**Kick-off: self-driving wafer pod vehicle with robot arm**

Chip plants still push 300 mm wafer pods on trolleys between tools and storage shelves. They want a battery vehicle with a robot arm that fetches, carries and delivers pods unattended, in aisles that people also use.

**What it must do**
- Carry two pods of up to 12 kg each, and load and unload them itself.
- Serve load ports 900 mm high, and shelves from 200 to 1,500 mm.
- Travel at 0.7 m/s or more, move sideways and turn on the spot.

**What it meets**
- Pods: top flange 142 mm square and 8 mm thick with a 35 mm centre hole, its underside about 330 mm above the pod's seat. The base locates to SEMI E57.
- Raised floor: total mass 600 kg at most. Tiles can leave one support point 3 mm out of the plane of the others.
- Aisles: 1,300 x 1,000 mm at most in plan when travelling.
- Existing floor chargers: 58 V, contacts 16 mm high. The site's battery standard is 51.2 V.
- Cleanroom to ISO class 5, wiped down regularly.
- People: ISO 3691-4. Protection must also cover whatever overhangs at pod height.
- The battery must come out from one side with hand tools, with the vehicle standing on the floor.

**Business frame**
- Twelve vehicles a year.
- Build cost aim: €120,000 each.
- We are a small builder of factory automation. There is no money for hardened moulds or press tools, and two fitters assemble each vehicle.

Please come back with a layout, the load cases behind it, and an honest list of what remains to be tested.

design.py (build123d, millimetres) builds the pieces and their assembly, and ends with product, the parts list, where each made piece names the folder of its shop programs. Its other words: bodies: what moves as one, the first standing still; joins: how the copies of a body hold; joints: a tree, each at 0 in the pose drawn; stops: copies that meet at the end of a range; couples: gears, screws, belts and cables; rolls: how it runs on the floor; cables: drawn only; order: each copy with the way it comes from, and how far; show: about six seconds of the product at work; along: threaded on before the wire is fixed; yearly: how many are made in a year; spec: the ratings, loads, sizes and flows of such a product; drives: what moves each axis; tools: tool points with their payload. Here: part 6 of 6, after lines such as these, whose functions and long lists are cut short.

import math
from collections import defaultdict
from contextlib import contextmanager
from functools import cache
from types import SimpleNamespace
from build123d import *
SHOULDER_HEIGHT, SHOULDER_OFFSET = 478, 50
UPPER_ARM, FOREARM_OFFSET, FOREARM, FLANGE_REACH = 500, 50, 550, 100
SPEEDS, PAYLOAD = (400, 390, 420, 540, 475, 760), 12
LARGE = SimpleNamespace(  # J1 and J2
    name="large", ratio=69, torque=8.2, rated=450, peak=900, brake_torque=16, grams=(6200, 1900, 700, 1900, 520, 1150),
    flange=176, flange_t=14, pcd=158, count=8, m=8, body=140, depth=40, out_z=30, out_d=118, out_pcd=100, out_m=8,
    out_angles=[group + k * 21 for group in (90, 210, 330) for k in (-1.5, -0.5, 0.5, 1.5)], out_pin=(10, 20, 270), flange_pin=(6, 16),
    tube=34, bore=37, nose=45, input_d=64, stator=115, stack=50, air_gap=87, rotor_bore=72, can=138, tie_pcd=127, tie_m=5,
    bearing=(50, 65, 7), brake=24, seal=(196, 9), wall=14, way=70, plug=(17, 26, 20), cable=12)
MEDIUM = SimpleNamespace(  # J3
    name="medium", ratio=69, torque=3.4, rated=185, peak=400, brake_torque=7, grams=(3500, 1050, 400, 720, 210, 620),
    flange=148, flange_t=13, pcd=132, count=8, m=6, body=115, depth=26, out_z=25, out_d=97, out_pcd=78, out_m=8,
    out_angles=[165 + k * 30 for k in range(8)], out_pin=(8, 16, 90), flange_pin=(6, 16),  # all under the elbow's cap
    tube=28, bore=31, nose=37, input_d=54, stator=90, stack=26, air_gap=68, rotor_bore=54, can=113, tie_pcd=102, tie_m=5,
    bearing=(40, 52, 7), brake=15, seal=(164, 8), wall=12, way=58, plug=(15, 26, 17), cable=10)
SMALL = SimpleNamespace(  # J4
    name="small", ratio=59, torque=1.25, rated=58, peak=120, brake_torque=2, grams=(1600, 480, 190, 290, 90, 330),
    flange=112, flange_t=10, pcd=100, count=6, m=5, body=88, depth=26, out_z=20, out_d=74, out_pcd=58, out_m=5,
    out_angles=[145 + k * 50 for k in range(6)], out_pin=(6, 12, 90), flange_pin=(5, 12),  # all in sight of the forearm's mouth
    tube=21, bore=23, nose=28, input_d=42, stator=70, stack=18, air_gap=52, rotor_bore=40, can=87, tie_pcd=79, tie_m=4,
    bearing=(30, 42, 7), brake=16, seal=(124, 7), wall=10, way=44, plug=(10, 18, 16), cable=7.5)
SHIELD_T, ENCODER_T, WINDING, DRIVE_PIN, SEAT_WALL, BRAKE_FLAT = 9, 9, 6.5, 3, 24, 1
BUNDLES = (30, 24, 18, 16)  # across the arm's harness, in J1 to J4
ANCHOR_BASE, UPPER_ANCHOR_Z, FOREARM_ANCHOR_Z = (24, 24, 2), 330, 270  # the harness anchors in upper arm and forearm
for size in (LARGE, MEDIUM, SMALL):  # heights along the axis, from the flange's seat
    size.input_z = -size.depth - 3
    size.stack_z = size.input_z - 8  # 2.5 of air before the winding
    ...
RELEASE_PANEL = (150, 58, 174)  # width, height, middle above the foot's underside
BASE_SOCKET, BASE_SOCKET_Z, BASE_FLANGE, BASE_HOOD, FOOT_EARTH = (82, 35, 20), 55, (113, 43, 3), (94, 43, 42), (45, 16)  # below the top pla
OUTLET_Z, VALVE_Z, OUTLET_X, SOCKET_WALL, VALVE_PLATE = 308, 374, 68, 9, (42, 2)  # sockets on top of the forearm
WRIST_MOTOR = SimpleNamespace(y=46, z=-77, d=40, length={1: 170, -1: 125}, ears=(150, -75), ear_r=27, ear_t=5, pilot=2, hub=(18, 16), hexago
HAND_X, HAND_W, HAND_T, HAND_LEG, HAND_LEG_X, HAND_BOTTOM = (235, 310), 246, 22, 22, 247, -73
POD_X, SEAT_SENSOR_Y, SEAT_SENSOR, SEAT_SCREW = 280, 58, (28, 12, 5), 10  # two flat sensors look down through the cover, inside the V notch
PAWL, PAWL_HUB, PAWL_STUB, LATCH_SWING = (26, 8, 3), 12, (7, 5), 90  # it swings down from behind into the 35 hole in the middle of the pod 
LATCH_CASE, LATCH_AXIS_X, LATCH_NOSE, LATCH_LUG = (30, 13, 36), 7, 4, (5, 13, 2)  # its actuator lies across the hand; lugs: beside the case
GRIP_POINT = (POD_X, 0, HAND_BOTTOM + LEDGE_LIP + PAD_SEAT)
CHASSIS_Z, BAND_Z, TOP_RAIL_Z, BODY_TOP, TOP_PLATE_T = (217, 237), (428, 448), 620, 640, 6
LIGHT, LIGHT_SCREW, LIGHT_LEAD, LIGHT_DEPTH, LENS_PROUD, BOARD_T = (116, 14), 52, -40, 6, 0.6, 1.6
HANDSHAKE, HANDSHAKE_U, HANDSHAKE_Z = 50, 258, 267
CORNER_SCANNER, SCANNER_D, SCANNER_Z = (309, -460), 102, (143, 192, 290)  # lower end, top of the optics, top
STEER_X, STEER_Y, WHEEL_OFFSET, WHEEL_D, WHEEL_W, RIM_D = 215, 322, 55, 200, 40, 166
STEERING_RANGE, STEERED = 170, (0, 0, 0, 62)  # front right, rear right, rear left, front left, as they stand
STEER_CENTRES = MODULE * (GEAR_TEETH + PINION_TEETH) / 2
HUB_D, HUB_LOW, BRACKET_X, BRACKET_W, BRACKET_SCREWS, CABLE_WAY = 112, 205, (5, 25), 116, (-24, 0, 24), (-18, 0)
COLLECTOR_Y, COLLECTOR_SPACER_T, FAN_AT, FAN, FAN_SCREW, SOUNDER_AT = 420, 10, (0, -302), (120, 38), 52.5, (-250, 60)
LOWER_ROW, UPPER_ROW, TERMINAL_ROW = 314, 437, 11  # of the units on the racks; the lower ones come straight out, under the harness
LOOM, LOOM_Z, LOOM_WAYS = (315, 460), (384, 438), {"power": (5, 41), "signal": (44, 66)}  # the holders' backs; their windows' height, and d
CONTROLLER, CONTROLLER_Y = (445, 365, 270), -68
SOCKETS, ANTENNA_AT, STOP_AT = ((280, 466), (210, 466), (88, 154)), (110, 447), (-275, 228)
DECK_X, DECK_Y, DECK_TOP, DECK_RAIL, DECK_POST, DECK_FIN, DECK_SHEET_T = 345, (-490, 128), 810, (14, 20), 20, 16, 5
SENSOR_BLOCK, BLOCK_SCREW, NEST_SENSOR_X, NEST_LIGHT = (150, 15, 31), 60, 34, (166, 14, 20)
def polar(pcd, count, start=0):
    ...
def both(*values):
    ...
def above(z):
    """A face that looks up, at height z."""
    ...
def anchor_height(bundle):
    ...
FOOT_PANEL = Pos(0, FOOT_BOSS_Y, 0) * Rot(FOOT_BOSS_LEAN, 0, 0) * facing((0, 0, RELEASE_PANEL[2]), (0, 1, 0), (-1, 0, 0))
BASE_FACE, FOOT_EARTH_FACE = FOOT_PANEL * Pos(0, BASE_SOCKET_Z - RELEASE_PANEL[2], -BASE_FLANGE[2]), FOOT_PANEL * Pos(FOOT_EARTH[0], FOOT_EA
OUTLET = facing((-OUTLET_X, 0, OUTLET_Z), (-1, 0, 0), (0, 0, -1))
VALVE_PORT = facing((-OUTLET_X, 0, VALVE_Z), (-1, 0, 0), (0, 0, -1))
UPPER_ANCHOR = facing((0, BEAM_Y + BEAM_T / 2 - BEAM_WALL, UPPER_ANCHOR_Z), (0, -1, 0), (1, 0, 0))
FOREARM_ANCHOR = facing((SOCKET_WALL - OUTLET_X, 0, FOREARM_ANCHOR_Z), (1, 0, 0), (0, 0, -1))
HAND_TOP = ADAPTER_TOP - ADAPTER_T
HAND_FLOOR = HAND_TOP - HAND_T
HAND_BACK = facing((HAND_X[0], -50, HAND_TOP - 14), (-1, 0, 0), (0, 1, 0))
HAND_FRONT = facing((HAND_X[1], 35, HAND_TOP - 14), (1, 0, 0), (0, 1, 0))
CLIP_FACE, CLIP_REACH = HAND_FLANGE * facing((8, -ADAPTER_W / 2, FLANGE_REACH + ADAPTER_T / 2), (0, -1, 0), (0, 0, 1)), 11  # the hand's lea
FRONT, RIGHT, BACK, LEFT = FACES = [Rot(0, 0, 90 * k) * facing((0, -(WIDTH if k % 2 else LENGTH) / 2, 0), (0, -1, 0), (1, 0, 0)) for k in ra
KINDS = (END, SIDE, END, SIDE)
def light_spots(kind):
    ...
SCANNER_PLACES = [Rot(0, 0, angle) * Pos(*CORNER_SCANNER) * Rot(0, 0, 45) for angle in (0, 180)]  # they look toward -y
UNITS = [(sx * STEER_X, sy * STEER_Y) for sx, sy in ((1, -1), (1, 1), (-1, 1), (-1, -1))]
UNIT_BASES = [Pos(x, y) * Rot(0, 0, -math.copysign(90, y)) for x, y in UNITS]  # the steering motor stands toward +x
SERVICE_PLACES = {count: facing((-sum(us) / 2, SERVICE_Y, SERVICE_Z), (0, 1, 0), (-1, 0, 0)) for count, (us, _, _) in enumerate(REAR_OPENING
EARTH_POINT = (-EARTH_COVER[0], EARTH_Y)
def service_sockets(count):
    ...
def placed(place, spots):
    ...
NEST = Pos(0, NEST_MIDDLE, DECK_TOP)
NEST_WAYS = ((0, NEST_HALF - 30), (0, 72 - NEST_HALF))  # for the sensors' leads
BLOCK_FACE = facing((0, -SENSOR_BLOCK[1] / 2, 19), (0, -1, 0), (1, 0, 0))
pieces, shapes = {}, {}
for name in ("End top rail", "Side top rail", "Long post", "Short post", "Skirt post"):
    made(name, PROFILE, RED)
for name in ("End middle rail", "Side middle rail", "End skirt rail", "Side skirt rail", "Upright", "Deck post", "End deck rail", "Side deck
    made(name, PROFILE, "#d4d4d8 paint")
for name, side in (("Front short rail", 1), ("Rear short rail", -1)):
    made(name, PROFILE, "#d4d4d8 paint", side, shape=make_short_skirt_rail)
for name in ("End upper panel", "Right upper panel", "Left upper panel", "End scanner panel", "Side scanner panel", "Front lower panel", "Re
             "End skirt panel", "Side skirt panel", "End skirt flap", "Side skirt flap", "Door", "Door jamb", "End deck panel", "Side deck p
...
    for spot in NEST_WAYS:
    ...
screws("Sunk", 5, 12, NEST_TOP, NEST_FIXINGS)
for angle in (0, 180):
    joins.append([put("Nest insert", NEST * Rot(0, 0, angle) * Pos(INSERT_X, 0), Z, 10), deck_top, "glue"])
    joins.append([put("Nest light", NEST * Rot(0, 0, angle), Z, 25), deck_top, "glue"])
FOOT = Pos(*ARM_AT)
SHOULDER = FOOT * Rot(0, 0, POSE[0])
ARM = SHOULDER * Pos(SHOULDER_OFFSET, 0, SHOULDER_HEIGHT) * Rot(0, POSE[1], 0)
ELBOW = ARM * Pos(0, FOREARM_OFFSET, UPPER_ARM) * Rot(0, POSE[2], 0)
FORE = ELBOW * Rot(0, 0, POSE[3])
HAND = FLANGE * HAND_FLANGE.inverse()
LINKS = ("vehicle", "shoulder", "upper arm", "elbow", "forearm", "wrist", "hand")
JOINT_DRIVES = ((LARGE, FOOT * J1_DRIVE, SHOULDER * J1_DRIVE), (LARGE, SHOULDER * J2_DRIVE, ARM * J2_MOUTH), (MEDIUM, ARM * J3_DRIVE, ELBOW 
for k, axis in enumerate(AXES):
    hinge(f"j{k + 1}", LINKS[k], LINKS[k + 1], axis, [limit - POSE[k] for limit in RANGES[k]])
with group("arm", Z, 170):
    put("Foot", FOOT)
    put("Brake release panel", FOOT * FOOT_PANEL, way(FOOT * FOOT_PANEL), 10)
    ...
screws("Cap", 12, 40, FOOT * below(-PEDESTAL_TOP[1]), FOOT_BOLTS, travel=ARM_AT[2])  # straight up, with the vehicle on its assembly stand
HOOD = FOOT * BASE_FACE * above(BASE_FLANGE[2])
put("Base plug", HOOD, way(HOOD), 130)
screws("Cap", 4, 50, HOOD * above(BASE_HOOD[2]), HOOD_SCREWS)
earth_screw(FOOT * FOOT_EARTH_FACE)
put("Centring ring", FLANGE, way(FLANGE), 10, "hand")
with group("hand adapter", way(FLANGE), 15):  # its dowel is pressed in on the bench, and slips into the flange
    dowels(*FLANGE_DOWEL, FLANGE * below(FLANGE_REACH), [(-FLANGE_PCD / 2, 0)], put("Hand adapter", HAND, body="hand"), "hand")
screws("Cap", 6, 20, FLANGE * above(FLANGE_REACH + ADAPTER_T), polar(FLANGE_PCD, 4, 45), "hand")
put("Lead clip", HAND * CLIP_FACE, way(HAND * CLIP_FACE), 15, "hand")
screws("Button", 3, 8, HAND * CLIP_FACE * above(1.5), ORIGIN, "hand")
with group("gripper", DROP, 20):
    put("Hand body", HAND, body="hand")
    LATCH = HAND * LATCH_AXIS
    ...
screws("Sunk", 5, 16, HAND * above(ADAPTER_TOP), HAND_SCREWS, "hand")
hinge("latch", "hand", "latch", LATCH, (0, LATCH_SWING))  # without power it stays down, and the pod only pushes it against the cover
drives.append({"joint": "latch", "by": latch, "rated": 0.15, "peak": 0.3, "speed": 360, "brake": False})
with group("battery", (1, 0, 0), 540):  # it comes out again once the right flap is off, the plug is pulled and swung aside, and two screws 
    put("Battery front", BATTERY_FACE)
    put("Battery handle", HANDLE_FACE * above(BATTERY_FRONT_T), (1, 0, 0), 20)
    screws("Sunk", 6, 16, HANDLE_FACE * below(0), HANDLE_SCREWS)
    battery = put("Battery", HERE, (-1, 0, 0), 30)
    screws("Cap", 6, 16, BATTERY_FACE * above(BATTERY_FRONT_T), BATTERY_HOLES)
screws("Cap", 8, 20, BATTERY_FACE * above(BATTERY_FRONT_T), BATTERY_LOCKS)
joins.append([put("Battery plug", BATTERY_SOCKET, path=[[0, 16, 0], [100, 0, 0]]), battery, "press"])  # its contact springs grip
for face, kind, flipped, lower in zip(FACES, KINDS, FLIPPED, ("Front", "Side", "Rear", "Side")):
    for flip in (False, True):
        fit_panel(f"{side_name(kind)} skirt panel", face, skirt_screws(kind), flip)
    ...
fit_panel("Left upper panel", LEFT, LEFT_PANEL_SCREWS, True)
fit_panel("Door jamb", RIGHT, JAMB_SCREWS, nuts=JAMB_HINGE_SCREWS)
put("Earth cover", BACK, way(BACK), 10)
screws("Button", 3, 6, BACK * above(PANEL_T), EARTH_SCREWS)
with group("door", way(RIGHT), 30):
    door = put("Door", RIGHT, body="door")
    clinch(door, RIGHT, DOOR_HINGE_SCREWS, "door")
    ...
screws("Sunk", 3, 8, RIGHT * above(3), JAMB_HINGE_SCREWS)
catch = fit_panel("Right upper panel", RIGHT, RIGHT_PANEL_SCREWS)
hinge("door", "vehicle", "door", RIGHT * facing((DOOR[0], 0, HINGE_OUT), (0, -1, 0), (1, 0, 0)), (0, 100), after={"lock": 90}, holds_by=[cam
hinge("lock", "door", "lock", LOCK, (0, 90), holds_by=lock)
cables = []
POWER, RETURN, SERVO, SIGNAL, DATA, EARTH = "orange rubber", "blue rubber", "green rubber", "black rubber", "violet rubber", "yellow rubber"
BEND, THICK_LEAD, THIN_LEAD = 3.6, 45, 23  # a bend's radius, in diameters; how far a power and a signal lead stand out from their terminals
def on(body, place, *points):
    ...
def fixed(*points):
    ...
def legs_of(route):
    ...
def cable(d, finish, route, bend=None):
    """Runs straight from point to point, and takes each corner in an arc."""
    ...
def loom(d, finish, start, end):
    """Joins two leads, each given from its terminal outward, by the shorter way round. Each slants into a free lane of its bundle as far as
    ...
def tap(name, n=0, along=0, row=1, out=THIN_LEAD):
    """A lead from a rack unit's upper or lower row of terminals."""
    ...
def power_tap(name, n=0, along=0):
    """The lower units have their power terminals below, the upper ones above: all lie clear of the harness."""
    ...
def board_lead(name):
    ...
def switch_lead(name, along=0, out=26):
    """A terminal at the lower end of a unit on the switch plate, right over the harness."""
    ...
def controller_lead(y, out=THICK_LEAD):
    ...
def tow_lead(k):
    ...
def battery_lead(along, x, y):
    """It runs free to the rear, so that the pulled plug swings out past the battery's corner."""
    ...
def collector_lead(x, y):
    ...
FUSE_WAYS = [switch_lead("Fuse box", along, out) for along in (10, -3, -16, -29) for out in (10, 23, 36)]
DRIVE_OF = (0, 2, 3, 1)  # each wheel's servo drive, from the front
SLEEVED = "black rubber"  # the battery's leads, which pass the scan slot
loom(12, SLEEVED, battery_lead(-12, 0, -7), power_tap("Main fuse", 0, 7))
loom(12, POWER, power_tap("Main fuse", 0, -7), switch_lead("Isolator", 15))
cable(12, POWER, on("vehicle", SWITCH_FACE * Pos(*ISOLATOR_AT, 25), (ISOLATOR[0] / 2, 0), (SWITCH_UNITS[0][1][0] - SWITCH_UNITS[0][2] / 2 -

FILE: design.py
for way_out, (d, finish, lead) in zip(FUSE_WAYS, [
        (12, SLEEVED, battery_lead(12, 0, 7)), (10, POWER, power_tap("Contactor", 0, -20)), (10, POWER, power_tap("Contactor", 1, 20)), *[(11, POWER, power_tap("Servo drive", k, 14)) for k in range(4)],
        (10, POWER, power_tap("Inverter", 0, -40)), (10, RETURN, power_tap("Inverter", 0, -25)), (9, POWER, power_tap("Converter", 0, -30)),
        (10, POWER, power_tap("Charge contactor", 0, -26)), (10, RETURN, power_tap("Charge contactor", 0, -14))]):
    loom(d, finish, way_out, lead)
loom(10, POWER, collector_lead(0, -6), power_tap("Charge contactor", 0, 14))
loom(10, RETURN, collector_lead(0, 6), power_tap("Charge contactor", 0, 26))
cable(4, POWER, tap("Contactor", 0, 16) + tap("Contactor", 1, -16)[::-1])  # a flat copper braid of 32 mm2, by its thickness
for n, along, out in ((0, -12, 15), (1, 20, 22)):
    cable(4, POWER, tap("Contactor", n, along, -1, out) + tap("Precharge unit", 0, -along / 4, -1, out)[::-1])
loom(8, SIGNAL, power_tap("Inverter", 0, 20), switch_lead("Mains breaker", -10, 20))
loom(8, SIGNAL, switch_lead("Mains breaker", -10, 40), controller_lead(-70))
loom(8, SIGNAL, power_tap("Converter", 0, 30), board_lead("Converter"))
for k, lead in enumerate((power_tap("Inverter", 0, 60), controller_lead(20), on("vehicle", FOOT * FOOT_EARTH_FACE, (0, -6, 3), (0, -45, 10)))):
    loom(4, EARTH, on("vehicle", Pos(*EARTH_POINT, CHASSIS_Z[1]), (0, 0, 8), (0, 0, 30), (-30 - 5 * k, -15, 90)), lead)
for n, ((x, y), base, fork, carrier, drive) in enumerate(zip(UNITS, UNIT_BASES, FORKS, CARRIERS, DRIVE_OF), 1):
    way_x, sx, sy = CABLE_WAY[0], math.copysign(1, x), math.copysign(1, y)  # the wheel's cable rises free to a loop, and 0.5 m of it take the steering's twist
    loop = on(carrier, Pos(x, y), (0, 0, 400), (0, 0, 565), (-12 * sx, 83 * sy, 565), (-12 * sx, 83 * sy, 500))
    loom(11, SERVO, on(f"steering {n}", fork, (-95, 0, WHEEL_D / 2 + 35), (-95, 0, 173), (way_x, 0, 173), (way_x, 0, 290)) + loop, power_tap("Servo drive", drive))
    loom(9, SERVO, on(carrier, base * Pos(STEER_CENTRES, 0, 362) * Rot(0, 0, 90 * sx * sy), (30, 0, 0), (77, 0, 0)), power_tap("Servo drive", drive, -13))
    loom(4, SIGNAL, tow_lead(n), tap("Servo drive", drive, 4))  # logic supply and brake release
    loom(5, SIGNAL, tap("Safety controller", 0, 6 * drive - 33), tap("Servo drive", drive, -4))  # stop, safe torque off and encoder
    loom(5, DATA, tap("Servo drive", drive - 1, -14) if drive else tap("Navigation computer", 0, -10), tap("Servo drive", drive, 14))
loom(5, SIGNAL, board_lead("Drives"), tow_lead(0))
loom(4, SIGNAL, tow_lead(5), tap("Safety controller", 0, -6))  # its two opening contacts
for lead in (tap("Contactor", 0), tap("Contactor", 1), tap("Precharge unit"), tap("Charge contactor"), collector_lead(9, 0)):  # coils with their feedback contacts, and the pilot shoe
    loom(3, SIGNAL, lead, tap("Safety controller", 0, 6))
loom(5, SLEEVED, battery_lead(0, 11, 0), tap("Navigation computer", 0, 40))
loom(5, SIGNAL, tap("Safety controller", 0, 12), controller_lead(-10))  # stop and safe speed, two channels
for lead in (controller_lead(50), tap("Safety controller", 0, -40 + TERMINAL_ROW, -1), fixed((260, 215, BODY_TOP - 38), (260, 215, 520)), tap("Output module", 0, 12), tap("Navigation computer", 0, 25)):
    loom(5, DATA, lead, tap("Network switch", 0, 14))
for name in ("Safety controller", "Navigation computer", "Network switch", "Output module"):
    loom(5, SIGNAL, board_lead(name), tap(name))
loom(3, SIGNAL, board_lead("Fan"), on("rocker", HERE, (FAN[0] / 2, FAN_AT[1], 260), (FAN[0] / 2 + THIN_LEAD, FAN_AT[1], 260)))
loom(3, SIGNAL, tap("Output module", 0, -6), fixed((*SOUNDER_AT, CHASSIS_Z[1]), (*SOUNDER_AT, 250), (-LOOM[0], SOUNDER_AT[1], 250), (-LOOM[0], SOUNDER_AT[1], 374), (-260, SOUNDER_AT[1], 374)))
loom(5, SIGNAL, board_lead("Screen"), fixed((260, 290, BODY_TOP - 38), (260, 290, 520)))
for face, kind in zip(FACES, KINDS):  # the lights' leads pass under the power bundle
    for u, z in light_spots(kind):
        loom(3, SIGNAL, tap("Output module", 0, 6), on("vehicle", face * Pos(u + LIGHT_LEAD, 0), (0, z, -LIGHT_DEPTH), (0, z, -34), (0, 374, -34), (0, 374, -100)))
for x, finish, unit in ((-4, DATA, tap("Network switch", 0, 5)), (4, SIGNAL, tap("Safety controller", 0, 20))):
    for lead in [on("vehicle", place, (x, 20, SCANNER_Z[2]), (x, 20, 330)) for place in SCANNER_PLACES] + [on("vehicle", place, (x, 0, -62), (x, 0, -85)) for place in CURTAINS]:
        loom(5, finish, lead, unit)
for lead in [on("vehicle", face, (u, HANDSHAKE_Z, -18), (u, HANDSHAKE_Z, -50)) for face in (RIGHT, LEFT) for u in both(HANDSHAKE_U)] + [fixed((*STOP_AT, BODY_TOP - 44), (*STOP_AT, 520))]:
    loom(5, SIGNAL, lead, tap("Safety controller", 0, 27))

for place, (x, y), down in zip(SENSOR_BLOCKS, placed(NEST, NEST_WAYS), ((250, -128), (0, -410))):
    for u in both(NEST_SENSOR_X):
        under = DECK_TOP - 24
        lead = on("vehicle", place * BLOCK_FACE, (u / 2 + math.copysign(3, u), 0, 3), (u / 4, 0, 5)) + fixed((x, y, DECK_TOP + 20), (x, y, under), (*down, under), (*down, 520))
        loom(3, SIGNAL, lead, tap("Safety controller", 0, 33))
for lead in ([(*SOCKETS[0], 616), (*SOCKETS[0], 520)], [(*SOCKETS[1], 616), (*SOCKETS[1], 595), (260, 445, 585)], [(*SOCKETS[2], 616), (*SOCKETS[2], 560), (260, 215, 500)],
             [(*ANTENNA_AT, 628), (*ANTENNA_AT, 595), (85, 447, 570)]):
    loom(4, DATA, fixed(*lead), tap("Network switch", 0, -10))
for count, face in SERVICE_PLACES.items():
    for x, _ in service_sockets(count):
        loom(4, DATA, on("vehicle", face, (x, 0, -24), (x, 0, -45)), tap("Navigation computer", 0, -25))

# The arm's harness is of torsion cable for 360 degrees a metre each way. It lies round the bore of each hollow drive, and one cable leaves at each motor.
# It is fast at the base socket, behind J2, in the upper arm, behind J4 and in the forearm, so that each joint twists a length of its own:
# J1 0.9 m, with a loop in the foot; J2 0.56 m; J3 0.43 m; J4 0.8 m, with a coil in the forearm. Each plug's hood clamps its cable.
# It is threaded before its contacts are clipped into the plugs.
STRANDS = {"j2": LARGE.cable, "j5": SMALL.cable, "j3": MEDIUM.cable, "j4": SMALL.cable, "j6": SMALL.cable, "tool": 5}
BORE_RINGS = ((8.6, 140), (7, 0), (5.2, 310), (4.4, 60))  # the radius on which they lie in J1 to J4, and the angle where the first begins
FOOT_LOOP = ((0, 59, 53), (-91, 27, 51), (-76, -70, 45), (25, -100, 49), (112, -41, 37), (0, 0, 52))
HEAD_PASS, HEAD_ROW = ((242, 418), (286.5, 462)), {"j6": -11, "tool": -4, "j4": 3, "j5": 11}  # behind J3 they lie side by side along the cover
COIL_R, COIL_PITCH, COIL_SIDES = 54, 20, 12  # it is laid as a hexagon
ANCHOR_RINGS = (UPPER_ANCHOR * above(anchor_height(BUNDLES[1])), FOREARM_ANCHOR * above(anchor_height(BUNDLES[3])))


def in_bundle(n, strand, middle):
    """Where a cable lies in a joint's bundle, at each corner of the bundle's middle line."""
    passing = {name: d for name, d in STRANDS.items() if name == "tool" or int(name[1]) > n}
    before = sum(list(passing.values())[:list(passing).index(strand)]) + passing[strand] / 2
    (radius, start), ways, route = BORE_RINGS[n - 1], [leg.normalized() for leg in legs_of(middle)], []
    side = (Vector(0.6, 0, 0.8).cross(ways[0]).normalized() * radius).rotate(Axis((0, 0, 0), ways[0]), start + 360 * before / sum(passing.values()))
    for (body, corner), a, b in zip(middle, ways[:1] + ways, ways + ways[-1:]):
        mitre = (a + b).normalized()
        route.append((body, corner + side - a * side.dot(mitre) / a.dot(mitre)))
        side -= mitre * 2 * side.dot(mitre)
    return route


def bore(n):
    s, seat, _ = JOINT_DRIVES[n - 1]
    return on(LINKS[n - 1], seat, (0, 0, s.brake_z)) + on(LINKS[n], seat, (0, 0, s.out_z))


def base_lead(x):
    return on("vehicle", FOOT * BASE_FACE, (x, 0, -BASE_SOCKET[2]))


COIL = [(*polar(2 * COIL_R, 1, 210 + 60 * k)[0], FOREARM_ANCHOR_Z - COIL_PITCH * k / 6) for k in range(COIL_SIDES)][::-1]
MIDDLE_LINES = (
    base_lead(0) + on("vehicle", FOOT, *FOOT_LOOP) + bore(1)[1:] + on("shoulder", SHOULDER, (0, 0, 300)),
    on("shoulder", SHOULDER, (0, 0, 325), (SHOULDER_OFFSET - 6, -58, 405), (SHOULDER_OFFSET, -60, SHOULDER_HEIGHT)) + bore(2) + on("upper arm", ARM, (0, HEAD_PASS[0][0], 0)) + on("upper arm", ARM * ANCHOR_RINGS[0], (0, 20, 0)),
    bore(3) + on("elbow", ELBOW, (0, 60, 0)),
    on("elbow", ELBOW, (0, 60, 0), (0, 0, 0)) + bore(4) + on("forearm", FORE, (0, 0, 195), (-35, -19, 218), *COIL) + on("forearm", FORE * ANCHOR_RINGS[1], (0, 25, 0)))


def harness(strand, last):
    """From the base socket through the first joints."""
    spans = [in_bundle(n, strand, middle) for n, middle in enumerate(MIDDLE_LINES[:last], 1)]
    if last > 2:
        entry = (ARM.inverse() * Pos(spans[2][0][1])).position
        spans[2][:1] = on("upper arm", ARM, *[(HEAD_ROW[strand], y, z) for y, z in HEAD_PASS], (entry.X, HEAD_PASS[1][0], entry.Z))
    return [stop for n, span in enumerate(spans) for stop in span[n == 3:]]


def plug_lead(n, *points):
    """Into a drive's plug; the points are measured from its middle."""
    s, seat, _ = JOINT_DRIVES[n - 1]
    return on(LINKS[n - 1], seat * Pos(s.plug_x, 0, s.brake_z - s.plug[2] / 2), *points)


cable(20, SERVO, fixed((-170, CONTROLLER_Y + CONTROLLER[1] / 2, 555), (-170, 459, 555)) + on("vehicle", HOOD, (BASE_HOOD[0] / 2 + 14, 0, BASE_HOOD[2] / 2)))
cable(LARGE.cable, SERVO, base_lead(-30) + plug_lead(1, (-29.5, 88, -32), (0, 34, -1), (0, LARGE.plug[1] / 2, -1)))
cable(4, SIGNAL, base_lead(30) + on("vehicle", FOOT, (-30, 94, 55), (-20, 94, 130), (0, 94, RELEASE_PANEL[2])) + on("vehicle", FOOT * FOOT_PANEL, (0, 0, 0)))
cable(STRANDS["j2"], SERVO, harness("j2", 1) + plug_lead(2, (0, 62, -1), (0, LARGE.plug[1] / 2, -1)))
cable(STRANDS["j3"], SERVO, harness("j3", 2) + on("upper arm", ARM, (MEDIUM.plug_x - 6, 243, 428)) + plug_lead(3, (0, -36, -0.5), (0, -MEDIUM.plug[1] / 2, -0.5)))
cable(STRANDS["j4"], SERVO, harness("j4", 3) + plug_lead(4, (0, 0, -58), (0, 0, -SMALL.plug[2] / 2)))
for strand, side, via in (("j5", 1, []), ("j6", -1, [(10, 38, 284)])):
    tail = FOREARM + WRIST_MOTOR.z - WRIST_MOTOR.length[side]
    cable(STRANDS[strand], SERVO, harness(strand, 4) + on("forearm", FORE, *via, (0, side * WRIST_MOTOR.y, tail - 27), (0, side * WRIST_MOTOR.y, tail)))
cable(STRANDS["tool"], SIGNAL, harness("tool", 4) + on("forearm", FORE * OUTLET, (26, -42, -48), (0, 0, -55), (0, 0, -10)))
cable(3, SIGNAL, on("forearm", FORE * OUTLET, (-6, 0, -10), (-6, 0, -30)) + on("forearm", FORE * VALVE_PORT, (0, 0, -30), (0, 0, VALVE_PLATE[1] - 10)))
for n, (s, seat, _) in enumerate(JOINT_DRIVES, 1):  # the three leads of the winding are drawn as one; they and those of encoder and brake end in the drive's socket
    r, socket = s.stator / 2, (s.plug_x - s.plug[0] / 2, s.brake_z - 13.5)
    cable(2.5, SERVO, on(LINKS[n - 1], seat, (r - 4.5, 0, s.stack_z - s.stack - WINDING), (r - 4.5, 0, s.can_z + 0.5), (r + 2.5, 0, s.shield_z + 2.5), (r + 2.5, 0, s.brake_z)))
    for angle, radius, z, y in ((30, s.encoder / 2 - 4.5, s.end_z + 3, 0), (-40, s.encoder / 2 + 3, s.brake_z, 1 - s.plug[1] / 2)):
        cable(2, SIGNAL, on(LINKS[n - 1], seat * Rot(0, 0, angle), (radius, 0, z), (radius, 0, socket[1])) + on(LINKS[n - 1], seat, (socket[0], y, socket[1])))
# The hand's two leads hang in a bight under the wrist, and are fast at the outlet and at the adapter's clip.
# Their slack for J5 and J6 lies in a loop beside the forearm
BIGHT = (on("forearm", FORE, (-115.5, 0, 205), (-85, -65, 90), (-15, -100, 105), (-5, -95, 290), (30, -84, 370), (66, -62, 445), (112, -48, 500))
         + on("hand", HAND * CLIP_FACE, (CLIP_REACH, -22, 7), (CLIP_REACH, 30, 7)) + on("hand", HAND, (140, -50, HAND_TOP - 14), (HAND_X[0] - 34, -50, HAND_TOP - 14)))
cable(8, "grey rubber", on("forearm", FORE, (-115.5, 0, 248)) + BIGHT, 120)
cable(2.5, SIGNAL, on("forearm", FORE, (-89.5, 0, 352), (-100, -20, 330), (-112, -18, 270)) + [(body, at + Vector(way(HAND, 0, -1.2, -3.6))) for body, at in BIGHT], 120)
INSIDE, SEAT_LEAD = HAND * HAND_BACK * Rot(0, 180, 0), HAND * Pos(POD_X - SEAT_SENSOR[0] / 2, 0, HAND_FLOOR + SEAT_SENSOR[2] / 2)
for z, lead in ((0, on("hand", LATCH, (-8, 0, -50), (-8, 0, -LATCH_NOSE - LATCH_CASE[2]))), (-2, on("hand", SEAT_LEAD, (-4, -SEAT_SENSOR_Y), (0, -SEAT_SENSOR_Y))),
                (-4, on("hand", SEAT_LEAD, (-12, -36), (-17.5, -20), (-17.5, SEAT_SENSOR_Y), (0, SEAT_SENSOR_Y))),  # these two pass behind the pawl's sweep
                (0, on("hand", HAND * HAND_FRONT, (-71, 0, -56), (-55, 0, -61.5), (0, 0, -61.5), (0, 0, -38)))):
    cable(2, SIGNAL, on("hand", INSIDE, (0, z, 12), (0, z, 19.5)) + lead)

product = {
    "name": "Cleanroom AGV with robot arm",
    "yearly": 12,
    "pieces": pieces,
    "bodies": dict(bodies),
    "joins": joins,
    "joints": joints,
    "stops": stops,
    "couples": couples,
    "drives": drives,
    "tools": [{"on": "Hand body-1", "at": point(HAND, *GRIP_POINT), "payload_kg": PAYLOAD}],
    "rolls": {"along": [0, 1, 0], "wheels": [[f"wheel {n}", f"Tyre-{n}"] for n in (1, 2, 3, 4)]},
    "cables": cables,
    "order": order,
    "show": [
        {"move": {"steer 4": -STEERED[3], "latch": LATCH_SWING}, "seconds": 0.5},
        {"move": {"roll": 350}, "seconds": 1},
        {"move": {"j1": 20, "j2": 15, "j3": 45, "j5": -64}, "seconds": 1},
        {"move": {"latch": 0}, "seconds": 0.3},
        {"move": {"j1": 90, "j2": 10, "j3": 10, "j4": 40, "j5": -20, "j6": -35}, "seconds": 1.2},
        {"move": {"j1": 186, "j2": 71, "j3": -25, "j4": 0, "j5": -50, "j6": 0}, "seconds": 1.5},
        {"move": {"latch": LATCH_SWING}, "seconds": 0.3}],
    "spec": {"grams": 510000, "size": [1170, 885, None], "volts": 51.2},
}

if __name__ == "__main__":
    assembly = Compound(children=[
        *[place * shapes["End top rail"]() for place in places["End top rail"]],  # End top rail
        *[place * shapes["Side top rail"]() for place in places["Side top rail"]],  # Side top rail
        *[place * shapes["Long post"]() for place in places["Long post"]],  # Long post
        *[place * shapes["Short post"]() for place in places["Short post"]],  # Short post
        *[place * shapes["Skirt post"]() for place in places["Skirt post"]],  # Skirt post
        *[place * shapes["End middle rail"]() for place in places["End middle rail"]],  # End middle rail
        *[place * shapes["Side middle rail"]() for place in places["Side middle rail"]],  # Side middle rail
        *[place * shapes["End skirt rail"]() for place in places["End skirt rail"]],  # End skirt rail
        *[place * shapes["Side skirt rail"]() for place in places["Side skirt rail"]],  # Side skirt rail
        *[place * shapes["Upright"]() for place in places["Upright"]],  # Upright
        *[place * shapes["Deck post"]() for place in places["Deck post"]],  # Deck post
        *[place * shapes["End deck rail"]() for place in places["End deck rail"]],  # End deck rail
        *[place * shapes["Side deck rail"]() for place in places["Side deck rail"]],  # Side deck rail
        *[place * shapes["Front short rail"]() for place in places["Front short rail"]],  # Front short rail
        *[place * shapes["Rear short rail"]() for place in places["Rear short rail"]],  # Rear short rail
        *[place * shapes["End upper panel"]() for place in places["End upper panel"]],  # End upper panel
        *[place * shapes["Right upper panel"]() for place in places["Right upper panel"]],  # Right upper panel
        *[place * shapes["Left upper panel"]() for place in places["Left upper panel"]],  # Left upper panel
        *[place * shapes["End scanner panel"]() for place in places["End scanner panel"]],  # End scanner panel
        *[place * shapes["Side scanner panel"]() for place in places["Side scanner panel"]],  # Side scanner panel
        *[place * shapes["Front lower panel"]() for place in places["Front lower panel"]],  # Front lower panel
        *[place * shapes["Rear lower panel"]() for place in places["Rear lower panel"]],  # Rear lower panel
        *[place * shapes["Side lower panel"]() for place in places["Side lower panel"]],  # Side lower panel
        *[place * shapes["Earth cover"]() for place in places["Earth cover"]],  # Earth cover
        *[place * shapes["End skirt panel"]() for place in places["End skirt panel"]],  # End skirt panel
        *[place * shapes["Side skirt panel"]() for place in places["Side skirt panel"]],  # Side skirt panel
        *[place * shapes["End skirt flap"]() for place in places["End skirt flap"]],  # End skirt flap
        *[place * shapes["Side skirt flap"]() for place in places["Side skirt flap"]],  # Side skirt flap
        *[place * shapes["Door"]() for place in places["Door"]],  # Door
        *[place * shapes["Door jamb"]() for place in places["Door jamb"]],  # Door jamb
        *[place * shapes["End deck panel"]() for place in places["End deck panel"]],  # End deck panel
        *[place * shapes["Side deck panel"]() for place in places["Side deck panel"]],  # Side deck panel
        *[place * shapes["Deck top"]() for place in places["Deck top"]],  # Deck top
        *[place * shapes["Top plate"]() for place in places["Top plate"]],  # Top plate
        *[place * shapes["Board bracket"]() for place in places["Board bracket"]],  # Board bracket
        *[place * shapes["Switch plate"]() for place in places["Switch plate"]],  # Switch plate
        *[place * shapes["Single socket bracket"]() for place in places["Single socket bracket"]],  # Single socket bracket
        *[place * shapes["Double socket bracket"]() for place in places["Double socket bracket"]],  # Double socket bracket
        *[place * shapes["Right rack"]() for place in places["Right rack"]],  # Right rack
        *[place * shapes["Left rack"]() for place in places["Left rack"]],  # Left rack
        *[place * shapes["Corner cap"]() for place in places["Corner cap"]],  # Corner cap
        *[place * shapes["Skirt cap"]() for place in places["Skirt cap"]],  # Skirt cap
        *[place * shapes["Deck corner"]() for place in places["Deck corner"]],  # Deck corner
        *[place * shapes["Scanner hood"]() for place in places["Scanner hood"]],  # Scanner hood
        *[place * shapes["Side harness holder"]() for place in places["Side harness holder"]],  # Side harness holder
        *[place * shapes["End harness holder"]() for place in places["End harness holder"]],  # End harness holder
        *[place * shapes["Tray"]() for place in places["Tray"]],  # Tray
        *[place * shapes["Support"]() for place in places["Support"]],  # Support
        *[place * shapes["Pedestal base"]() for place in places["Pedestal base"]],  # Pedestal base
        *[place * shapes["Pedestal tube"]() for place in places["Pedestal tube"]],  # Pedestal tube
        *[place * shapes["Pedestal top"]() for place in places["Pedestal top"]],  # Pedestal top
        *[place * shapes["Motor plate"]() for place in places["Motor plate"]],  # Motor plate
        *[place * shapes["Wheel bracket"]() for place in places["Wheel bracket"]],  # Wheel bracket
        *[place * shapes["Rocker"]() for place in places["Rocker"]],  # Rocker
        *[place * shapes["Stringer"]() for place in places["Stringer"]],  # Stringer
        *[place * shapes["Battery front"]() for place in places["Battery front"]],  # Battery front
        *[place * shapes["Rocker lug"]() for place in places["Rocker lug"]],  # Rocker lug
        *[place * shapes["Rocker pillow"]() for place in places["Rocker pillow"]],  # Rocker pillow
        *[place * shapes["Runner"]() for place in places["Runner"]],  # Runner
        *[place * shapes["Collector spacer"]() for place in places["Collector spacer"]],  # Collector spacer
        *[place * shapes["Chassis"]() for place in places["Chassis"]],  # Chassis
        *[place * shapes["Steering hub"]() for place in places["Steering hub"]],  # Steering hub
        *[place * shapes["Motor post"]() for place in places["Motor post"]],  # Motor post
        *[place * shapes["Steering gear"]() for place in places["Steering gear"]],  # Steering gear
        *[place * shapes["Steering pinion"]() for place in places["Steering pinion"]],  # Steering pinion
        *[place * shapes["Pitch trunnion"]() for place in places["Pitch trunnion"]],  # Pitch trunnion
        *[place * shapes["Hollow trunnion"]() for place in places["Hollow trunnion"]],  # Hollow trunnion
        *[place * shapes["Pinion sleeve"]() for place in places["Pinion sleeve"]],  # Pinion sleeve
        *[place * shapes["Curtain plate"]() for place in places["Curtain plate"]],  # Curtain plate
        *[place * shapes["Lock cam"]() for place in places["Lock cam"]],  # Lock cam
        *[place * shapes["Latch pawl"]() for place in places["Latch pawl"]],  # Latch pawl
        *[place * shapes["Nest pin"]() for place in places["Nest pin"]],  # Nest pin
        *[place * shapes["Guide hoop"]() for place in places["Guide hoop"]],  # Guide hoop
        *[place * shapes["Middle hoop"]() for place in places["Middle hoop"]],  # Middle hoop
        *[place * shapes["Centring ring"]() for place in places["Centring ring"]],  # Centring ring
        *[place * shapes["Valve plate"]() for place in places["Valve plate"]],  # Valve plate
        *[place * shapes["Wheel hub"]() for place in places["Wheel hub"]],  # Wheel hub
        *[place * shapes["Sensor block"]() for place in places["Sensor block"]],  # Sensor block
        *[place * shapes["Foot"]() for place in places["Foot"]],  # Foot
        *[place * shapes["Shoulder"]() for place in places["Shoulder"]],  # Shoulder
        *[place * shapes["Upper arm"]() for place in places["Upper arm"]],  # Upper arm
        *[place * shapes["Elbow"]() for place in places["Elbow"]],  # Elbow
        *[place * shapes["Forearm"]() for place in places["Forearm"]],  # Forearm
        *[place * shapes["Shoulder cap"]() for place in places["Shoulder cap"]],  # Shoulder cap
        *[place * shapes["Elbow cap"]() for place in places["Elbow cap"]],  # Elbow cap
        *[place * shapes["Shoulder gasket"]() for place in places["Shoulder gasket"]],  # Shoulder gasket
        *[place * shapes["Elbow gasket"]() for place in places["Elbow gasket"]],  # Elbow gasket
        *[place * shapes["Wrist fork"]() for place in places["Wrist fork"]],  # Wrist fork
        *[place * shapes["Wrist cover"]() for place in places["Wrist cover"]],  # Wrist cover
        *[place * shapes["Wrist head"]() for place in places["Wrist head"]],  # Wrist head
        *[place * shapes["Hand adapter"]() for place in places["Hand adapter"]],  # Hand adapter
        *[place * shapes["Hand body"]() for place in places["Hand body"]],  # Hand body
        *[place * shapes["Scanner mount"]() for place in places["Scanner mount"]],  # Scanner mount
        *[place * shapes["Hand cover"]() for place in places["Hand cover"]],  # Hand cover
        *[place * shapes["Left ledge"]() for place in places["Left ledge"]],  # Left ledge
        *[place * shapes["Right ledge"]() for place in places["Right ledge"]],  # Right ledge
        *[place * shapes["Ledge pad"]() for place in places["Ledge pad"]],  # Ledge pad
        *[place * shapes["Hub cover"]() for place in places["Hub cover"]],  # Hub cover
        *[place * shapes["Head cover"]() for place in places["Head cover"]],  # Head cover
        *[place * shapes["Nest plate"]() for place in places["Nest plate"]],  # Nest plate
        *[place * shapes["Nest insert"]() for place in places["Nest insert"]],  # Nest insert
        *[place * shapes["Nest light"]() for place in places["Nest light"]],  # Nest light
        *[place * shapes["Diffuser"]() for place in places["Diffuser"]],  # Diffuser
        *[place * shapes["Status diffuser"]() for place in places["Status diffuser"]],  # Status diffuser
        *[place * shapes["Light board"]() for place in places["Light board"]],  # Light board
        *[place * shapes["Supply board"]() for place in places["Supply board"]],  # Supply board
        *[place * shapes["Large reducer housing"]() for place in places["Large reducer housing"]],  # Large reducer housing
        *[place * shapes["Large reducer output"]() for place in places["Large reducer output"]],  # Large reducer output
        *[place * shapes["Large reducer input"]() for place in places["Large reducer input"]],  # Large reducer input
        *[place * shapes["Large stator"]() for place in places["Large stator"]],  # Large stator
        *[place * shapes["Large rotor"]() for place in places["Large rotor"]],  # Large rotor
        *[place * shapes["Large brake body"]() for place in places["Large brake body"]],  # Large brake body
        *[place * shapes["Large brake hub"]() for place in places["Large brake hub"]],  # Large brake hub
        *[place * shapes["Large brake disc"]() for place in places["Large brake disc"]],  # Large brake disc
        *[place * shapes["Large encoder reader"]() for place in places["Large encoder reader"]],  # Large encoder reader
        *[place * shapes["Large encoder ring"]() for place in places["Large encoder ring"]],  # Large encoder ring
        *[place * shapes["Large joint seal"]() for place in places["Large joint seal"]],  # Large joint seal
        *[place * shapes["Large rotor bearing inner ring"]() for place in places["Large rotor bearing inner ring"]],  # Large rotor bearing inner ring
        *[place * shapes["Large rotor bearing outer ring"]() for place in places["Large rotor bearing outer ring"]],  # Large rotor bearing outer ring
        *[place * shapes["Large rotor shaft"]() for place in places["Large rotor shaft"]],  # Large rotor shaft
        *[place * shapes["Large motor housing"]() for place in places["Large motor housing"]],  # Large motor housing
        *[place * shapes["Large end shield"]() for place in places["Large end shield"]],  # Large end shield
        *[place * shapes["Large cable tube"]() for place in places["Large cable tube"]],  # Large cable tube
        *[place * shapes["Large drive plug"]() for place in places["Large drive plug"]],  # Large drive plug
        *[place * shapes["Medium reducer housing"]() for place in places["Medium reducer housing"]],  # Medium reducer housing
        *[place * shapes["Medium reducer output"]() for place in places["Medium reducer output"]],  # Medium reducer output
        *[place * shapes["Medium reducer input"]() for place in places["Medium reducer input"]],  # Medium reducer input
        *[place * shapes["Medium stator"]() for place in places["Medium stator"]],  # Medium stator
        *[place * shapes["Medium rotor"]() for place in places["Medium rotor"]],  # Medium rotor
        *[place * shapes["Medium brake body"]() for place in places["Medium brake body"]],  # Medium brake body
        *[place * shapes["Medium brake hub"]() for place in places["Medium brake hub"]],  # Medium brake hub
        *[place * shapes["Medium brake disc"]() for place in places["Medium brake disc"]],  # Medium brake disc
        *[place * shapes["Medium encoder reader"]() for place in places["Medium encoder reader"]],  # Medium encoder reader
        *[place * shapes["Medium encoder ring"]() for place in places["Medium encoder ring"]],  # Medium encoder ring
        *[place * shapes["Medium joint seal"]() for place in places["Medium joint seal"]],  # Medium joint seal
        *[place * shapes["Medium rotor bearing inner ring"]() for place in places["Medium rotor bearing inner ring"]],  # Medium rotor bearing inner ring
        *[place * shapes["Medium rotor bearing outer ring"]() for place in places["Medium rotor bearing outer ring"]],  # Medium rotor bearing outer ring
        *[place * shapes["Medium rotor shaft"]() for place in places["Medium rotor shaft"]],  # Medium rotor shaft
        *[place * shapes["Medium motor housing"]() for place in places["Medium motor housing"]],  # Medium motor housing
        *[place * shapes["Medium end shield"]() for place in places["Medium end shield"]],  # Medium end shield
        *[place * shapes["Medium cable tube"]() for place in places["Medium cable tube"]],  # Medium cable tube
        *[place * shapes["Medium drive plug"]() for place in places["Medium drive plug"]],  # Medium drive plug
        *[place * shapes["Small reducer housing"]() for place in places["Small reducer housing"]],  # Small reducer housing
        *[place * shapes["Small reducer output"]() for place in places["Small reducer output"]],  # Small reducer output
        *[place * shapes["Small reducer input"]() for place in places["Small reducer input"]],  # Small reducer input
        *[place * shapes["Small stator"]() for place in places["Small stator"]],  # Small stator
        *[place * shapes["Small rotor"]() for place in places["Small rotor"]],  # Small rotor
        *[place * shapes["Small brake body"]() for place in places["Small brake body"]],  # Small brake body
        *[place * shapes["Small brake hub"]() for place in places["Small brake hub"]],  # Small brake hub
        *[place * shapes["Small brake disc"]() for place in places["Small brake disc"]],  # Small brake disc
        *[place * shapes["Small encoder reader"]() for place in places["Small encoder reader"]],  # Small encoder reader
        *[place * shapes["Small encoder ring"]() for place in places["Small encoder ring"]],  # Small encoder ring
        *[place * shapes["Small joint seal"]() for place in places["Small joint seal"]],  # Small joint seal
        *[place * shapes["Small rotor bearing inner ring"]() for place in places["Small rotor bearing inner ring"]],  # Small rotor bearing inner ring
        *[place * shapes["Small rotor bearing outer ring"]() for place in places["Small rotor bearing outer ring"]],  # Small rotor bearing outer ring
        *[place * shapes["Small rotor shaft"]() for place in places["Small rotor shaft"]],  # Small rotor shaft
        *[place * shapes["Small motor housing"]() for place in places["Small motor housing"]],  # Small motor housing
        *[place * shapes["Small end shield"]() for place in places["Small end shield"]],  # Small end shield
        *[place * shapes["Small cable tube"]() for place in places["Small cable tube"]],  # Small cable tube
        *[place * shapes["Small drive plug"]() for place in places["Small drive plug"]],  # Small drive plug
        *[place * shapes["Large harness clamp"]() for place in places["Large harness clamp"]],  # Large harness clamp
        *[place * shapes["Large cable tie"]() for place in places["Large cable tie"]],  # Large cable tie
        *[place * shapes["Small harness clamp"]() for place in places["Small harness clamp"]],  # Small harness clamp
        *[place * shapes["Small cable tie"]() for place in places["Small cable tie"]],  # Small cable tie
        *[place * shapes["Upper arm anchor"]() for place in places["Upper arm anchor"]],  # Upper arm anchor
        *[place * shapes["Forearm anchor"]() for place in places["Forearm anchor"]],  # Forearm anchor
        *[place * shapes["Access plug"]() for place in places["Access plug"]],  # Access plug
        *[place * shapes["Pitch motor"]() for place in places["Pitch motor"]],  # Pitch motor
        *[place * shapes["Pitch motor shaft"]() for place in places["Pitch motor shaft"]],  # Pitch motor shaft
        *[place * shapes["Pitch pinion"]() for place in places["Pitch pinion"]],  # Pitch pinion
        *[place * shapes["Pitch ring gear"]() for place in places["Pitch ring gear"]],  # Pitch ring gear
        *[place * shapes["Roll motor"]() for place in places["Roll motor"]],  # Roll motor
        *[place * shapes["Roll motor shaft"]() for place in places["Roll motor shaft"]],  # Roll motor shaft
        *[place * shapes["Roll pinion"]() for place in places["Roll pinion"]],  # Roll pinion
        *[place * shapes["Roll ring gear"]() for place in places["Roll ring gear"]],  # Roll ring gear
        *[place * shapes["Bevel pinion"]() for place in places["Bevel pinion"]],  # Bevel pinion
        *[place * shapes["Bevel gear"]() for place in places["Bevel gear"]],  # Bevel gear
        *[place * shapes["Roll reducer housing"]() for place in places["Roll reducer housing"]],  # Roll reducer housing
        *[place * shapes["Roll reducer input"]() for place in places["Roll reducer input"]],  # Roll reducer input
        *[place * shapes["Tool flange"]() for place in places["Tool flange"]],  # Tool flange
        *[place * shapes["Ring key"]() for place in places["Ring key"]],  # Ring key
        *[place * shapes["Bevel key"]() for place in places["Bevel key"]],  # Bevel key
        *[place * shapes["Large washer M3"]() for place in places["Large washer M3"]],  # Large washer M3
        *[place * shapes["Large washer M4"]() for place in places["Large washer M4"]],  # Large washer M4
        *[place * shapes["Large washer M6"]() for place in places["Large washer M6"]],  # Large washer M6
        *[place * shapes["Thrust washer"]() for place in places["Thrust washer"]],  # Thrust washer
        *[place * shapes["Shim"]() for place in places["Shim"]],  # Shim
        *[place * shapes["Gear shim"]() for place in places["Gear shim"]],  # Gear shim
        *[place * shapes["Pivot shim"]() for place in places["Pivot shim"]],  # Pivot shim
        *[place * shapes["Needle cup"]() for place in places["Needle cup"]],  # Needle cup
        *[place * shapes["Needles"]() for place in places["Needles"]],  # Needles
        *[place * shapes["Pinion needle cup"]() for place in places["Pinion needle cup"]],  # Pinion needle cup
        *[place * shapes["Pinion needles"]() for place in places["Pinion needles"]],  # Pinion needles
        *[place * shapes["Circlip"]() for place in places["Circlip"]],  # Circlip
        *[place * shapes["Pinion bearing inner ring"]() for place in places["Pinion bearing inner ring"]],  # Pinion bearing inner ring
        *[place * shapes["Pinion bearing outer ring"]() for place in places["Pinion bearing outer ring"]],  # Pinion bearing outer ring
        *[place * shapes["Pivot bearing inner ring"]() for place in places["Pivot bearing inner ring"]],  # Pivot bearing inner ring
        *[place * shapes["Pivot bearing outer ring"]() for place in places["Pivot bearing outer ring"]],  # Pivot bearing outer ring
        *[place * shapes["Hub cover O-ring"]() for place in places["Hub cover O-ring"]],  # Hub cover O-ring
        *[place * shapes["Head cover O-ring"]() for place in places["Head cover O-ring"]],  # Head cover O-ring
        *[place * shapes["Wrist cover O-ring"]() for place in places["Wrist cover O-ring"]],  # Wrist cover O-ring
        *[place * shapes["Latch actuator"]() for place in places["Latch actuator"]],  # Latch actuator
        *[place * shapes["Latch actuator shaft"]() for place in places["Latch actuator shaft"]],  # Latch actuator shaft
        *[place * shapes["Seat sensor"]() for place in places["Seat sensor"]],  # Seat sensor
        *[place * shapes["Port sensor"]() for place in places["Port sensor"]],  # Port sensor
        *[place * shapes["Hand socket"]() for place in places["Hand socket"]],  # Hand socket
        *[place * shapes["Forearm outlet"]() for place in places["Forearm outlet"]],  # Forearm outlet
        *[place * shapes["Valve outlet"]() for place in places["Valve outlet"]],  # Valve outlet
        *[place * shapes["Base socket"]() for place in places["Base socket"]],  # Base socket
        *[place * shapes["Base plug"]() for place in places["Base plug"]],  # Base plug
        *[place * shapes["Lead clip"]() for place in places["Lead clip"]],  # Lead clip
        *[place * shapes["Lifting plug"]() for place in places["Lifting plug"]],  # Lifting plug
        *[place * shapes["Thread plug"]() for place in places["Thread plug"]],  # Thread plug
        *[place * shapes["Brake release panel"]() for place in places["Brake release panel"]],  # Brake release panel
        *[place * shapes["Slewing outer ring"]() for place in places["Slewing outer ring"]],  # Slewing outer ring
        *[place * shapes["Slewing inner ring"]() for place in places["Slewing inner ring"]],  # Slewing inner ring
        *[place * shapes["Steering motor"]() for place in places["Steering motor"]],  # Steering motor
        *[place * shapes["Steering motor shaft"]() for place in places["Steering motor shaft"]],  # Steering motor shaft
        *[place * shapes["Wheel drive"]() for place in places["Wheel drive"]],  # Wheel drive
        *[place * shapes["Wheel drive output"]() for place in places["Wheel drive output"]],  # Wheel drive output
        *[place * shapes["Tyre"]() for place in places["Tyre"]],  # Tyre
        *[place * shapes["Safety scanner"]() for place in places["Safety scanner"]],  # Safety scanner
        *[place * shapes["Scanner window"]() for place in places["Scanner window"]],  # Scanner window
        *[place * shapes["Curtain scanner"]() for place in places["Curtain scanner"]],  # Curtain scanner
        *[place * shapes["Handshake unit"]() for place in places["Handshake unit"]],  # Handshake unit
        *[place * shapes["Panel eye"]() for place in places["Panel eye"]],  # Panel eye
        *[place * shapes["Door eye"]() for place in places["Door eye"]],  # Door eye
        *[place * shapes["Fixed hinge leaf"]() for place in places["Fixed hinge leaf"]],  # Fixed hinge leaf
        *[place * shapes["Door hinge leaf"]() for place in places["Door hinge leaf"]],  # Door hinge leaf
        *[place * shapes["Lock body"]() for place in places["Lock body"]],  # Lock body
        *[place * shapes["Lock barrel"]() for place in places["Lock barrel"]],  # Lock barrel
        *[place * shapes["Battery"]() for place in places["Battery"]],  # Battery
        *[place * shapes["Battery plug"]() for place in places["Battery plug"]],  # Battery plug
        *[place * shapes["Battery handle"]() for place in places["Battery handle"]],  # Battery handle
        *[place * shapes["Rocker bush"]() for place in places["Rocker bush"]],  # Rocker bush
        *[place * shapes["Charging collector"]() for place in places["Charging collector"]],  # Charging collector
        *[place * shapes["Arm controller"]() for place in places["Arm controller"]],  # Arm controller
        *[place * shapes["Filter fan"]() for place in places["Filter fan"]],  # Filter fan
        *[place * shapes["Standoff"]() for place in places["Standoff"]],  # Standoff
        *[place * shapes["Long standoff"]() for place in places["Long standoff"]],  # Long standoff
        *[place * shapes["Servo drive"]() for place in places["Servo drive"]],  # Servo drive
        *[place * shapes["Safety controller"]() for place in places["Safety controller"]],  # Safety controller
        *[place * shapes["Contactor"]() for place in places["Contactor"]],  # Contactor
        *[place * shapes["Main fuse"]() for place in places["Main fuse"]],  # Main fuse
        *[place * shapes["Precharge unit"]() for place in places["Precharge unit"]],  # Precharge unit
        *[place * shapes["Output module"]() for place in places["Output module"]],  # Output module
        *[place * shapes["Network switch"]() for place in places["Network switch"]],  # Network switch
        *[place * shapes["Inverter"]() for place in places["Inverter"]],  # Inverter
        *[place * shapes["Charge contactor"]() for place in places["Charge contactor"]],  # Charge contactor
        *[place * shapes["Converter"]() for place in places["Converter"]],  # Converter
        *[place * shapes["Navigation computer"]() for place in places["Navigation computer"]],  # Navigation computer
        *[place * shapes["Fuse box"]() for place in places["Fuse box"]],  # Fuse box
        *[place * shapes["Mains breaker"]() for place in places["Mains breaker"]],  # Mains breaker
        *[place * shapes["Isolator"]() for place in places["Isolator"]],  # Isolator
        *[place * shapes["Isolator handle"]() for place in places["Isolator handle"]],  # Isolator handle
        *[place * shapes["Tow switch"]() for place in places["Tow switch"]],  # Tow switch
        *[place * shapes["Sounder"]() for place in places["Sounder"]],  # Sounder
        *[place * shapes["Touch screen"]() for place in places["Touch screen"]],  # Touch screen
        *[place * shapes["Screen glass"]() for place in places["Screen glass"]],  # Screen glass
        *[place * shapes["Service socket"]() for place in places["Service socket"]],  # Service socket
        *[place * shapes["Antenna"]() for place in places["Antenna"]],  # Antenna
        *[place * shapes["Stop guard"]() for place in places["Stop guard"]],  # Stop guard
        *[place * shapes["Emergency stop button"]() for place in places["Emergency stop button"]],  # Emergency stop button
        *[place * shapes["Grommet"]() for place in places["Grommet"]],  # Grommet
        *[place * shapes["Hub grommet"]() for place in places["Hub grommet"]],  # Hub grommet
        *[place * shapes["Chassis grommet"]() for place in places["Chassis grommet"]],  # Chassis grommet
        *[place * shapes["Clinch nut M3"]() for place in places["Clinch nut M3"]],  # Clinch nut M3
        *[place * shapes["Earth washer"]() for place in places["Earth washer"]],  # Earth washer
        *[place * shapes["Nest sensor"]() for place in places["Nest sensor"]],  # Nest sensor
        *[place * shapes["Sunk screw M5x16"]() for place in places["Sunk screw M5x16"]],  # Sunk screw M5x16
        *[place * shapes["Cap screw M6x25"]() for place in places["Cap screw M6x25"]],  # Cap screw M6x25
        *[place * shapes["Cap screw M8x20"]() for place in places["Cap screw M8x20"]],  # Cap screw M8x20
        *[place * shapes["Sunk screw M4x16"]() for place in places["Sunk screw M4x16"]],  # Sunk screw M4x16
        *[place * shapes["Cap screw M5x10"]() for place in places["Cap screw M5x10"]],  # Cap screw M5x10
        *[place * shapes["Cap screw M8x60"]() for place in places["Cap screw M8x60"]],  # Cap screw M8x60
        *[place * shapes["Dowel 16x50"]() for place in places["Dowel 16x50"]],  # Dowel 16x50
        *[place * shapes["Cap screw M8x65"]() for place in places["Cap screw M8x65"]],  # Cap screw M8x65
        *[place * shapes["Cap screw M6x35"]() for place in places["Cap screw M6x35"]],  # Cap screw M6x35
        *[place * shapes["Cap screw M8x40"]() for place in places["Cap screw M8x40"]],  # Cap screw M8x40
        *[place * shapes["Cap screw M6x20"]() for place in places["Cap screw M6x20"]],  # Cap screw M6x20
        *[place * shapes["Cap screw M6x45"]() for place in places["Cap screw M6x45"]],  # Cap screw M6x45
        *[place * shapes["Cap screw M5x16"]() for place in places["Cap screw M5x16"]],  # Cap screw M5x16
        *[place * shapes["Cap screw M8x70"]() for place in places["Cap screw M8x70"]],  # Cap screw M8x70
        *[place * shapes["Cap screw M5x25"]() for place in places["Cap screw M5x25"]],  # Cap screw M5x25
        *[place * shapes["Cap screw M6x60"]() for place in places["Cap screw M6x60"]],  # Cap screw M6x60
        *[place * shapes["Dowel 10x24"]() for place in places["Dowel 10x24"]],  # Dowel 10x24
        *[place * shapes["Cap screw M12x30"]() for place in places["Cap screw M12x30"]],  # Cap screw M12x30
        *[place * shapes["Cap screw M4x45"]() for place in places["Cap screw M4x45"]],  # Cap screw M4x45
        *[place * shapes["Cap screw M8x35"]() for place in places["Cap screw M8x35"]],  # Cap screw M8x35
        *[place * shapes["Cap screw M6x12"]() for place in places["Cap screw M6x12"]],  # Cap screw M6x12
        *[place * shapes["Button screw M3x6"]() for place in places["Button screw M3x6"]],  # Button screw M3x6
        *[place * shapes["Thin nut M20"]() for place in places["Thin nut M20"]],  # Thin nut M20
        *[place * shapes["Cap screw M6x16"]() for place in places["Cap screw M6x16"]],  # Cap screw M6x16
        *[place * shapes["Cap screw M8x16"]() for place in places["Cap screw M8x16"]],  # Cap screw M8x16
        *[place * shapes["Button screw M5x8"]() for place in places["Button screw M5x8"]],  # Button screw M5x8
        *[place * shapes["Cap screw M5x35"]() for place in places["Cap screw M5x35"]],  # Cap screw M5x35
        *[place * shapes["Button screw M5x12"]() for place in places["Button screw M5x12"]],  # Button screw M5x12
        *[place * shapes["Button screw M4x10"]() for place in places["Button screw M4x10"]],  # Button screw M4x10
        *[place * shapes["Tapping screw 4.2x13"]() for place in places["Tapping screw 4.2x13"]],  # Tapping screw 4.2x13
        *[place * shapes["Cap screw M5x12"]() for place in places["Cap screw M5x12"]],  # Cap screw M5x12
        *[place * shapes["Button screw M3x10"]() for place in places["Button screw M3x10"]],  # Button screw M3x10
        *[place * shapes["Sunk screw M6x16"]() for place in places["Sunk screw M6x16"]],  # Sunk screw M6x16
        *[place * shapes["Button screw M4x6"]() for place in places["Button screw M4x6"]],  # Button screw M4x6
        *[place * shapes["Cap screw M4x10"]() for place in places["Cap screw M4x10"]],  # Cap screw M4x10
        *[place * shapes["Sunk screw M3x10"]() for place in places["Sunk screw M3x10"]],  # Sunk screw M3x10
        *[place * shapes["Button screw M3x12"]() for place in places["Button screw M3x12"]],  # Button screw M3x12
        *[place * shapes["Sunk screw M5x12"]() for place in places["Sunk screw M5x12"]],  # Sunk screw M5x12
        *[place * shapes["Sunk screw M4x10"]() for place in places["Sunk screw M4x10"]],  # Sunk screw M4x10
        *[place * shapes["Dowel 6x16"]() for place in places["Dowel 6x16"]],  # Dowel 6x16
        *[place * shapes["Dowel 3x10"]() for place in places["Dowel 3x10"]],  # Dowel 3x10
        *[place * shapes["Cap screw M5x110"]() for place in places["Cap screw M5x110"]],  # Cap screw M5x110
        *[place * shapes["Button screw M3x8"]() for place in places["Button screw M3x8"]],  # Button screw M3x8
        *[place * shapes["Diamond pin 10x20"]() for place in places["Diamond pin 10x20"]],  # Diamond pin 10x20
        *[place * shapes["Cap screw M8x30"]() for place in places["Cap screw M8x30"]],  # Cap screw M8x30
        *[place * shapes["Joint screw M8x30"]() for place in places["Joint screw M8x30"]],  # Joint screw M8x30
        *[place * shapes["Cap screw M3x30"]() for place in places["Cap screw M3x30"]],  # Cap screw M3x30
        *[place * shapes["Cap screw M5x80"]() for place in places["Cap screw M5x80"]],  # Cap screw M5x80
        *[place * shapes["Diamond pin 8x16"]() for place in places["Diamond pin 8x16"]],  # Diamond pin 8x16
        *[place * shapes["Dowel 5x12"]() for place in places["Dowel 5x12"]],  # Dowel 5x12
        *[place * shapes["Cap screw M4x70"]() for place in places["Cap screw M4x70"]],  # Cap screw M4x70
        *[place * shapes["Diamond pin 6x12"]() for place in places["Diamond pin 6x12"]],  # Diamond pin 6x12
        *[place * shapes["Cap screw M5x20"]() for place in places["Cap screw M5x20"]],  # Cap screw M5x20
        *[place * shapes["Joint screw M5x20"]() for place in places["Joint screw M5x20"]],  # Joint screw M5x20
        *[place * shapes["Dowel 6x12"]() for place in places["Dowel 6x12"]],  # Dowel 6x12
        *[place * shapes["Cap screw M4x12"]() for place in places["Cap screw M4x12"]],  # Cap screw M4x12
        *[place * shapes["Dowel 8x32"]() for place in places["Dowel 8x32"]],  # Dowel 8x32
        *[place * shapes["Cap screw M3x20"]() for place in places["Cap screw M3x20"]],  # Cap screw M3x20
        *[place * shapes["Cap screw M4x35"]() for place in places["Cap screw M4x35"]],  # Cap screw M4x35
        *[place * shapes["Sunk screw M3x8"]() for place in places["Sunk screw M3x8"]],  # Sunk screw M3x8
        *[place * shapes["Cap screw M12x40"]() for place in places["Cap screw M12x40"]],  # Cap screw M12x40
        *[place * shapes["Cap screw M4x50"]() for place in places["Cap screw M4x50"]],  # Cap screw M4x50
        *[place * shapes["Cap screw M4x25"]() for place in places["Cap screw M4x25"]],  # Cap screw M4x25
        *[place * shapes["Button screw M4x8"]() for place in places["Button screw M4x8"]],  # Button screw M4x8
        *[place * shapes["Sunk screw M3x5"]() for place in places["Sunk screw M3x5"]],  # Sunk screw M3x5
        *[place * shapes["Button screw M4x5"]() for place in places["Button screw M4x5"]],  # Button screw M4x5
    ])
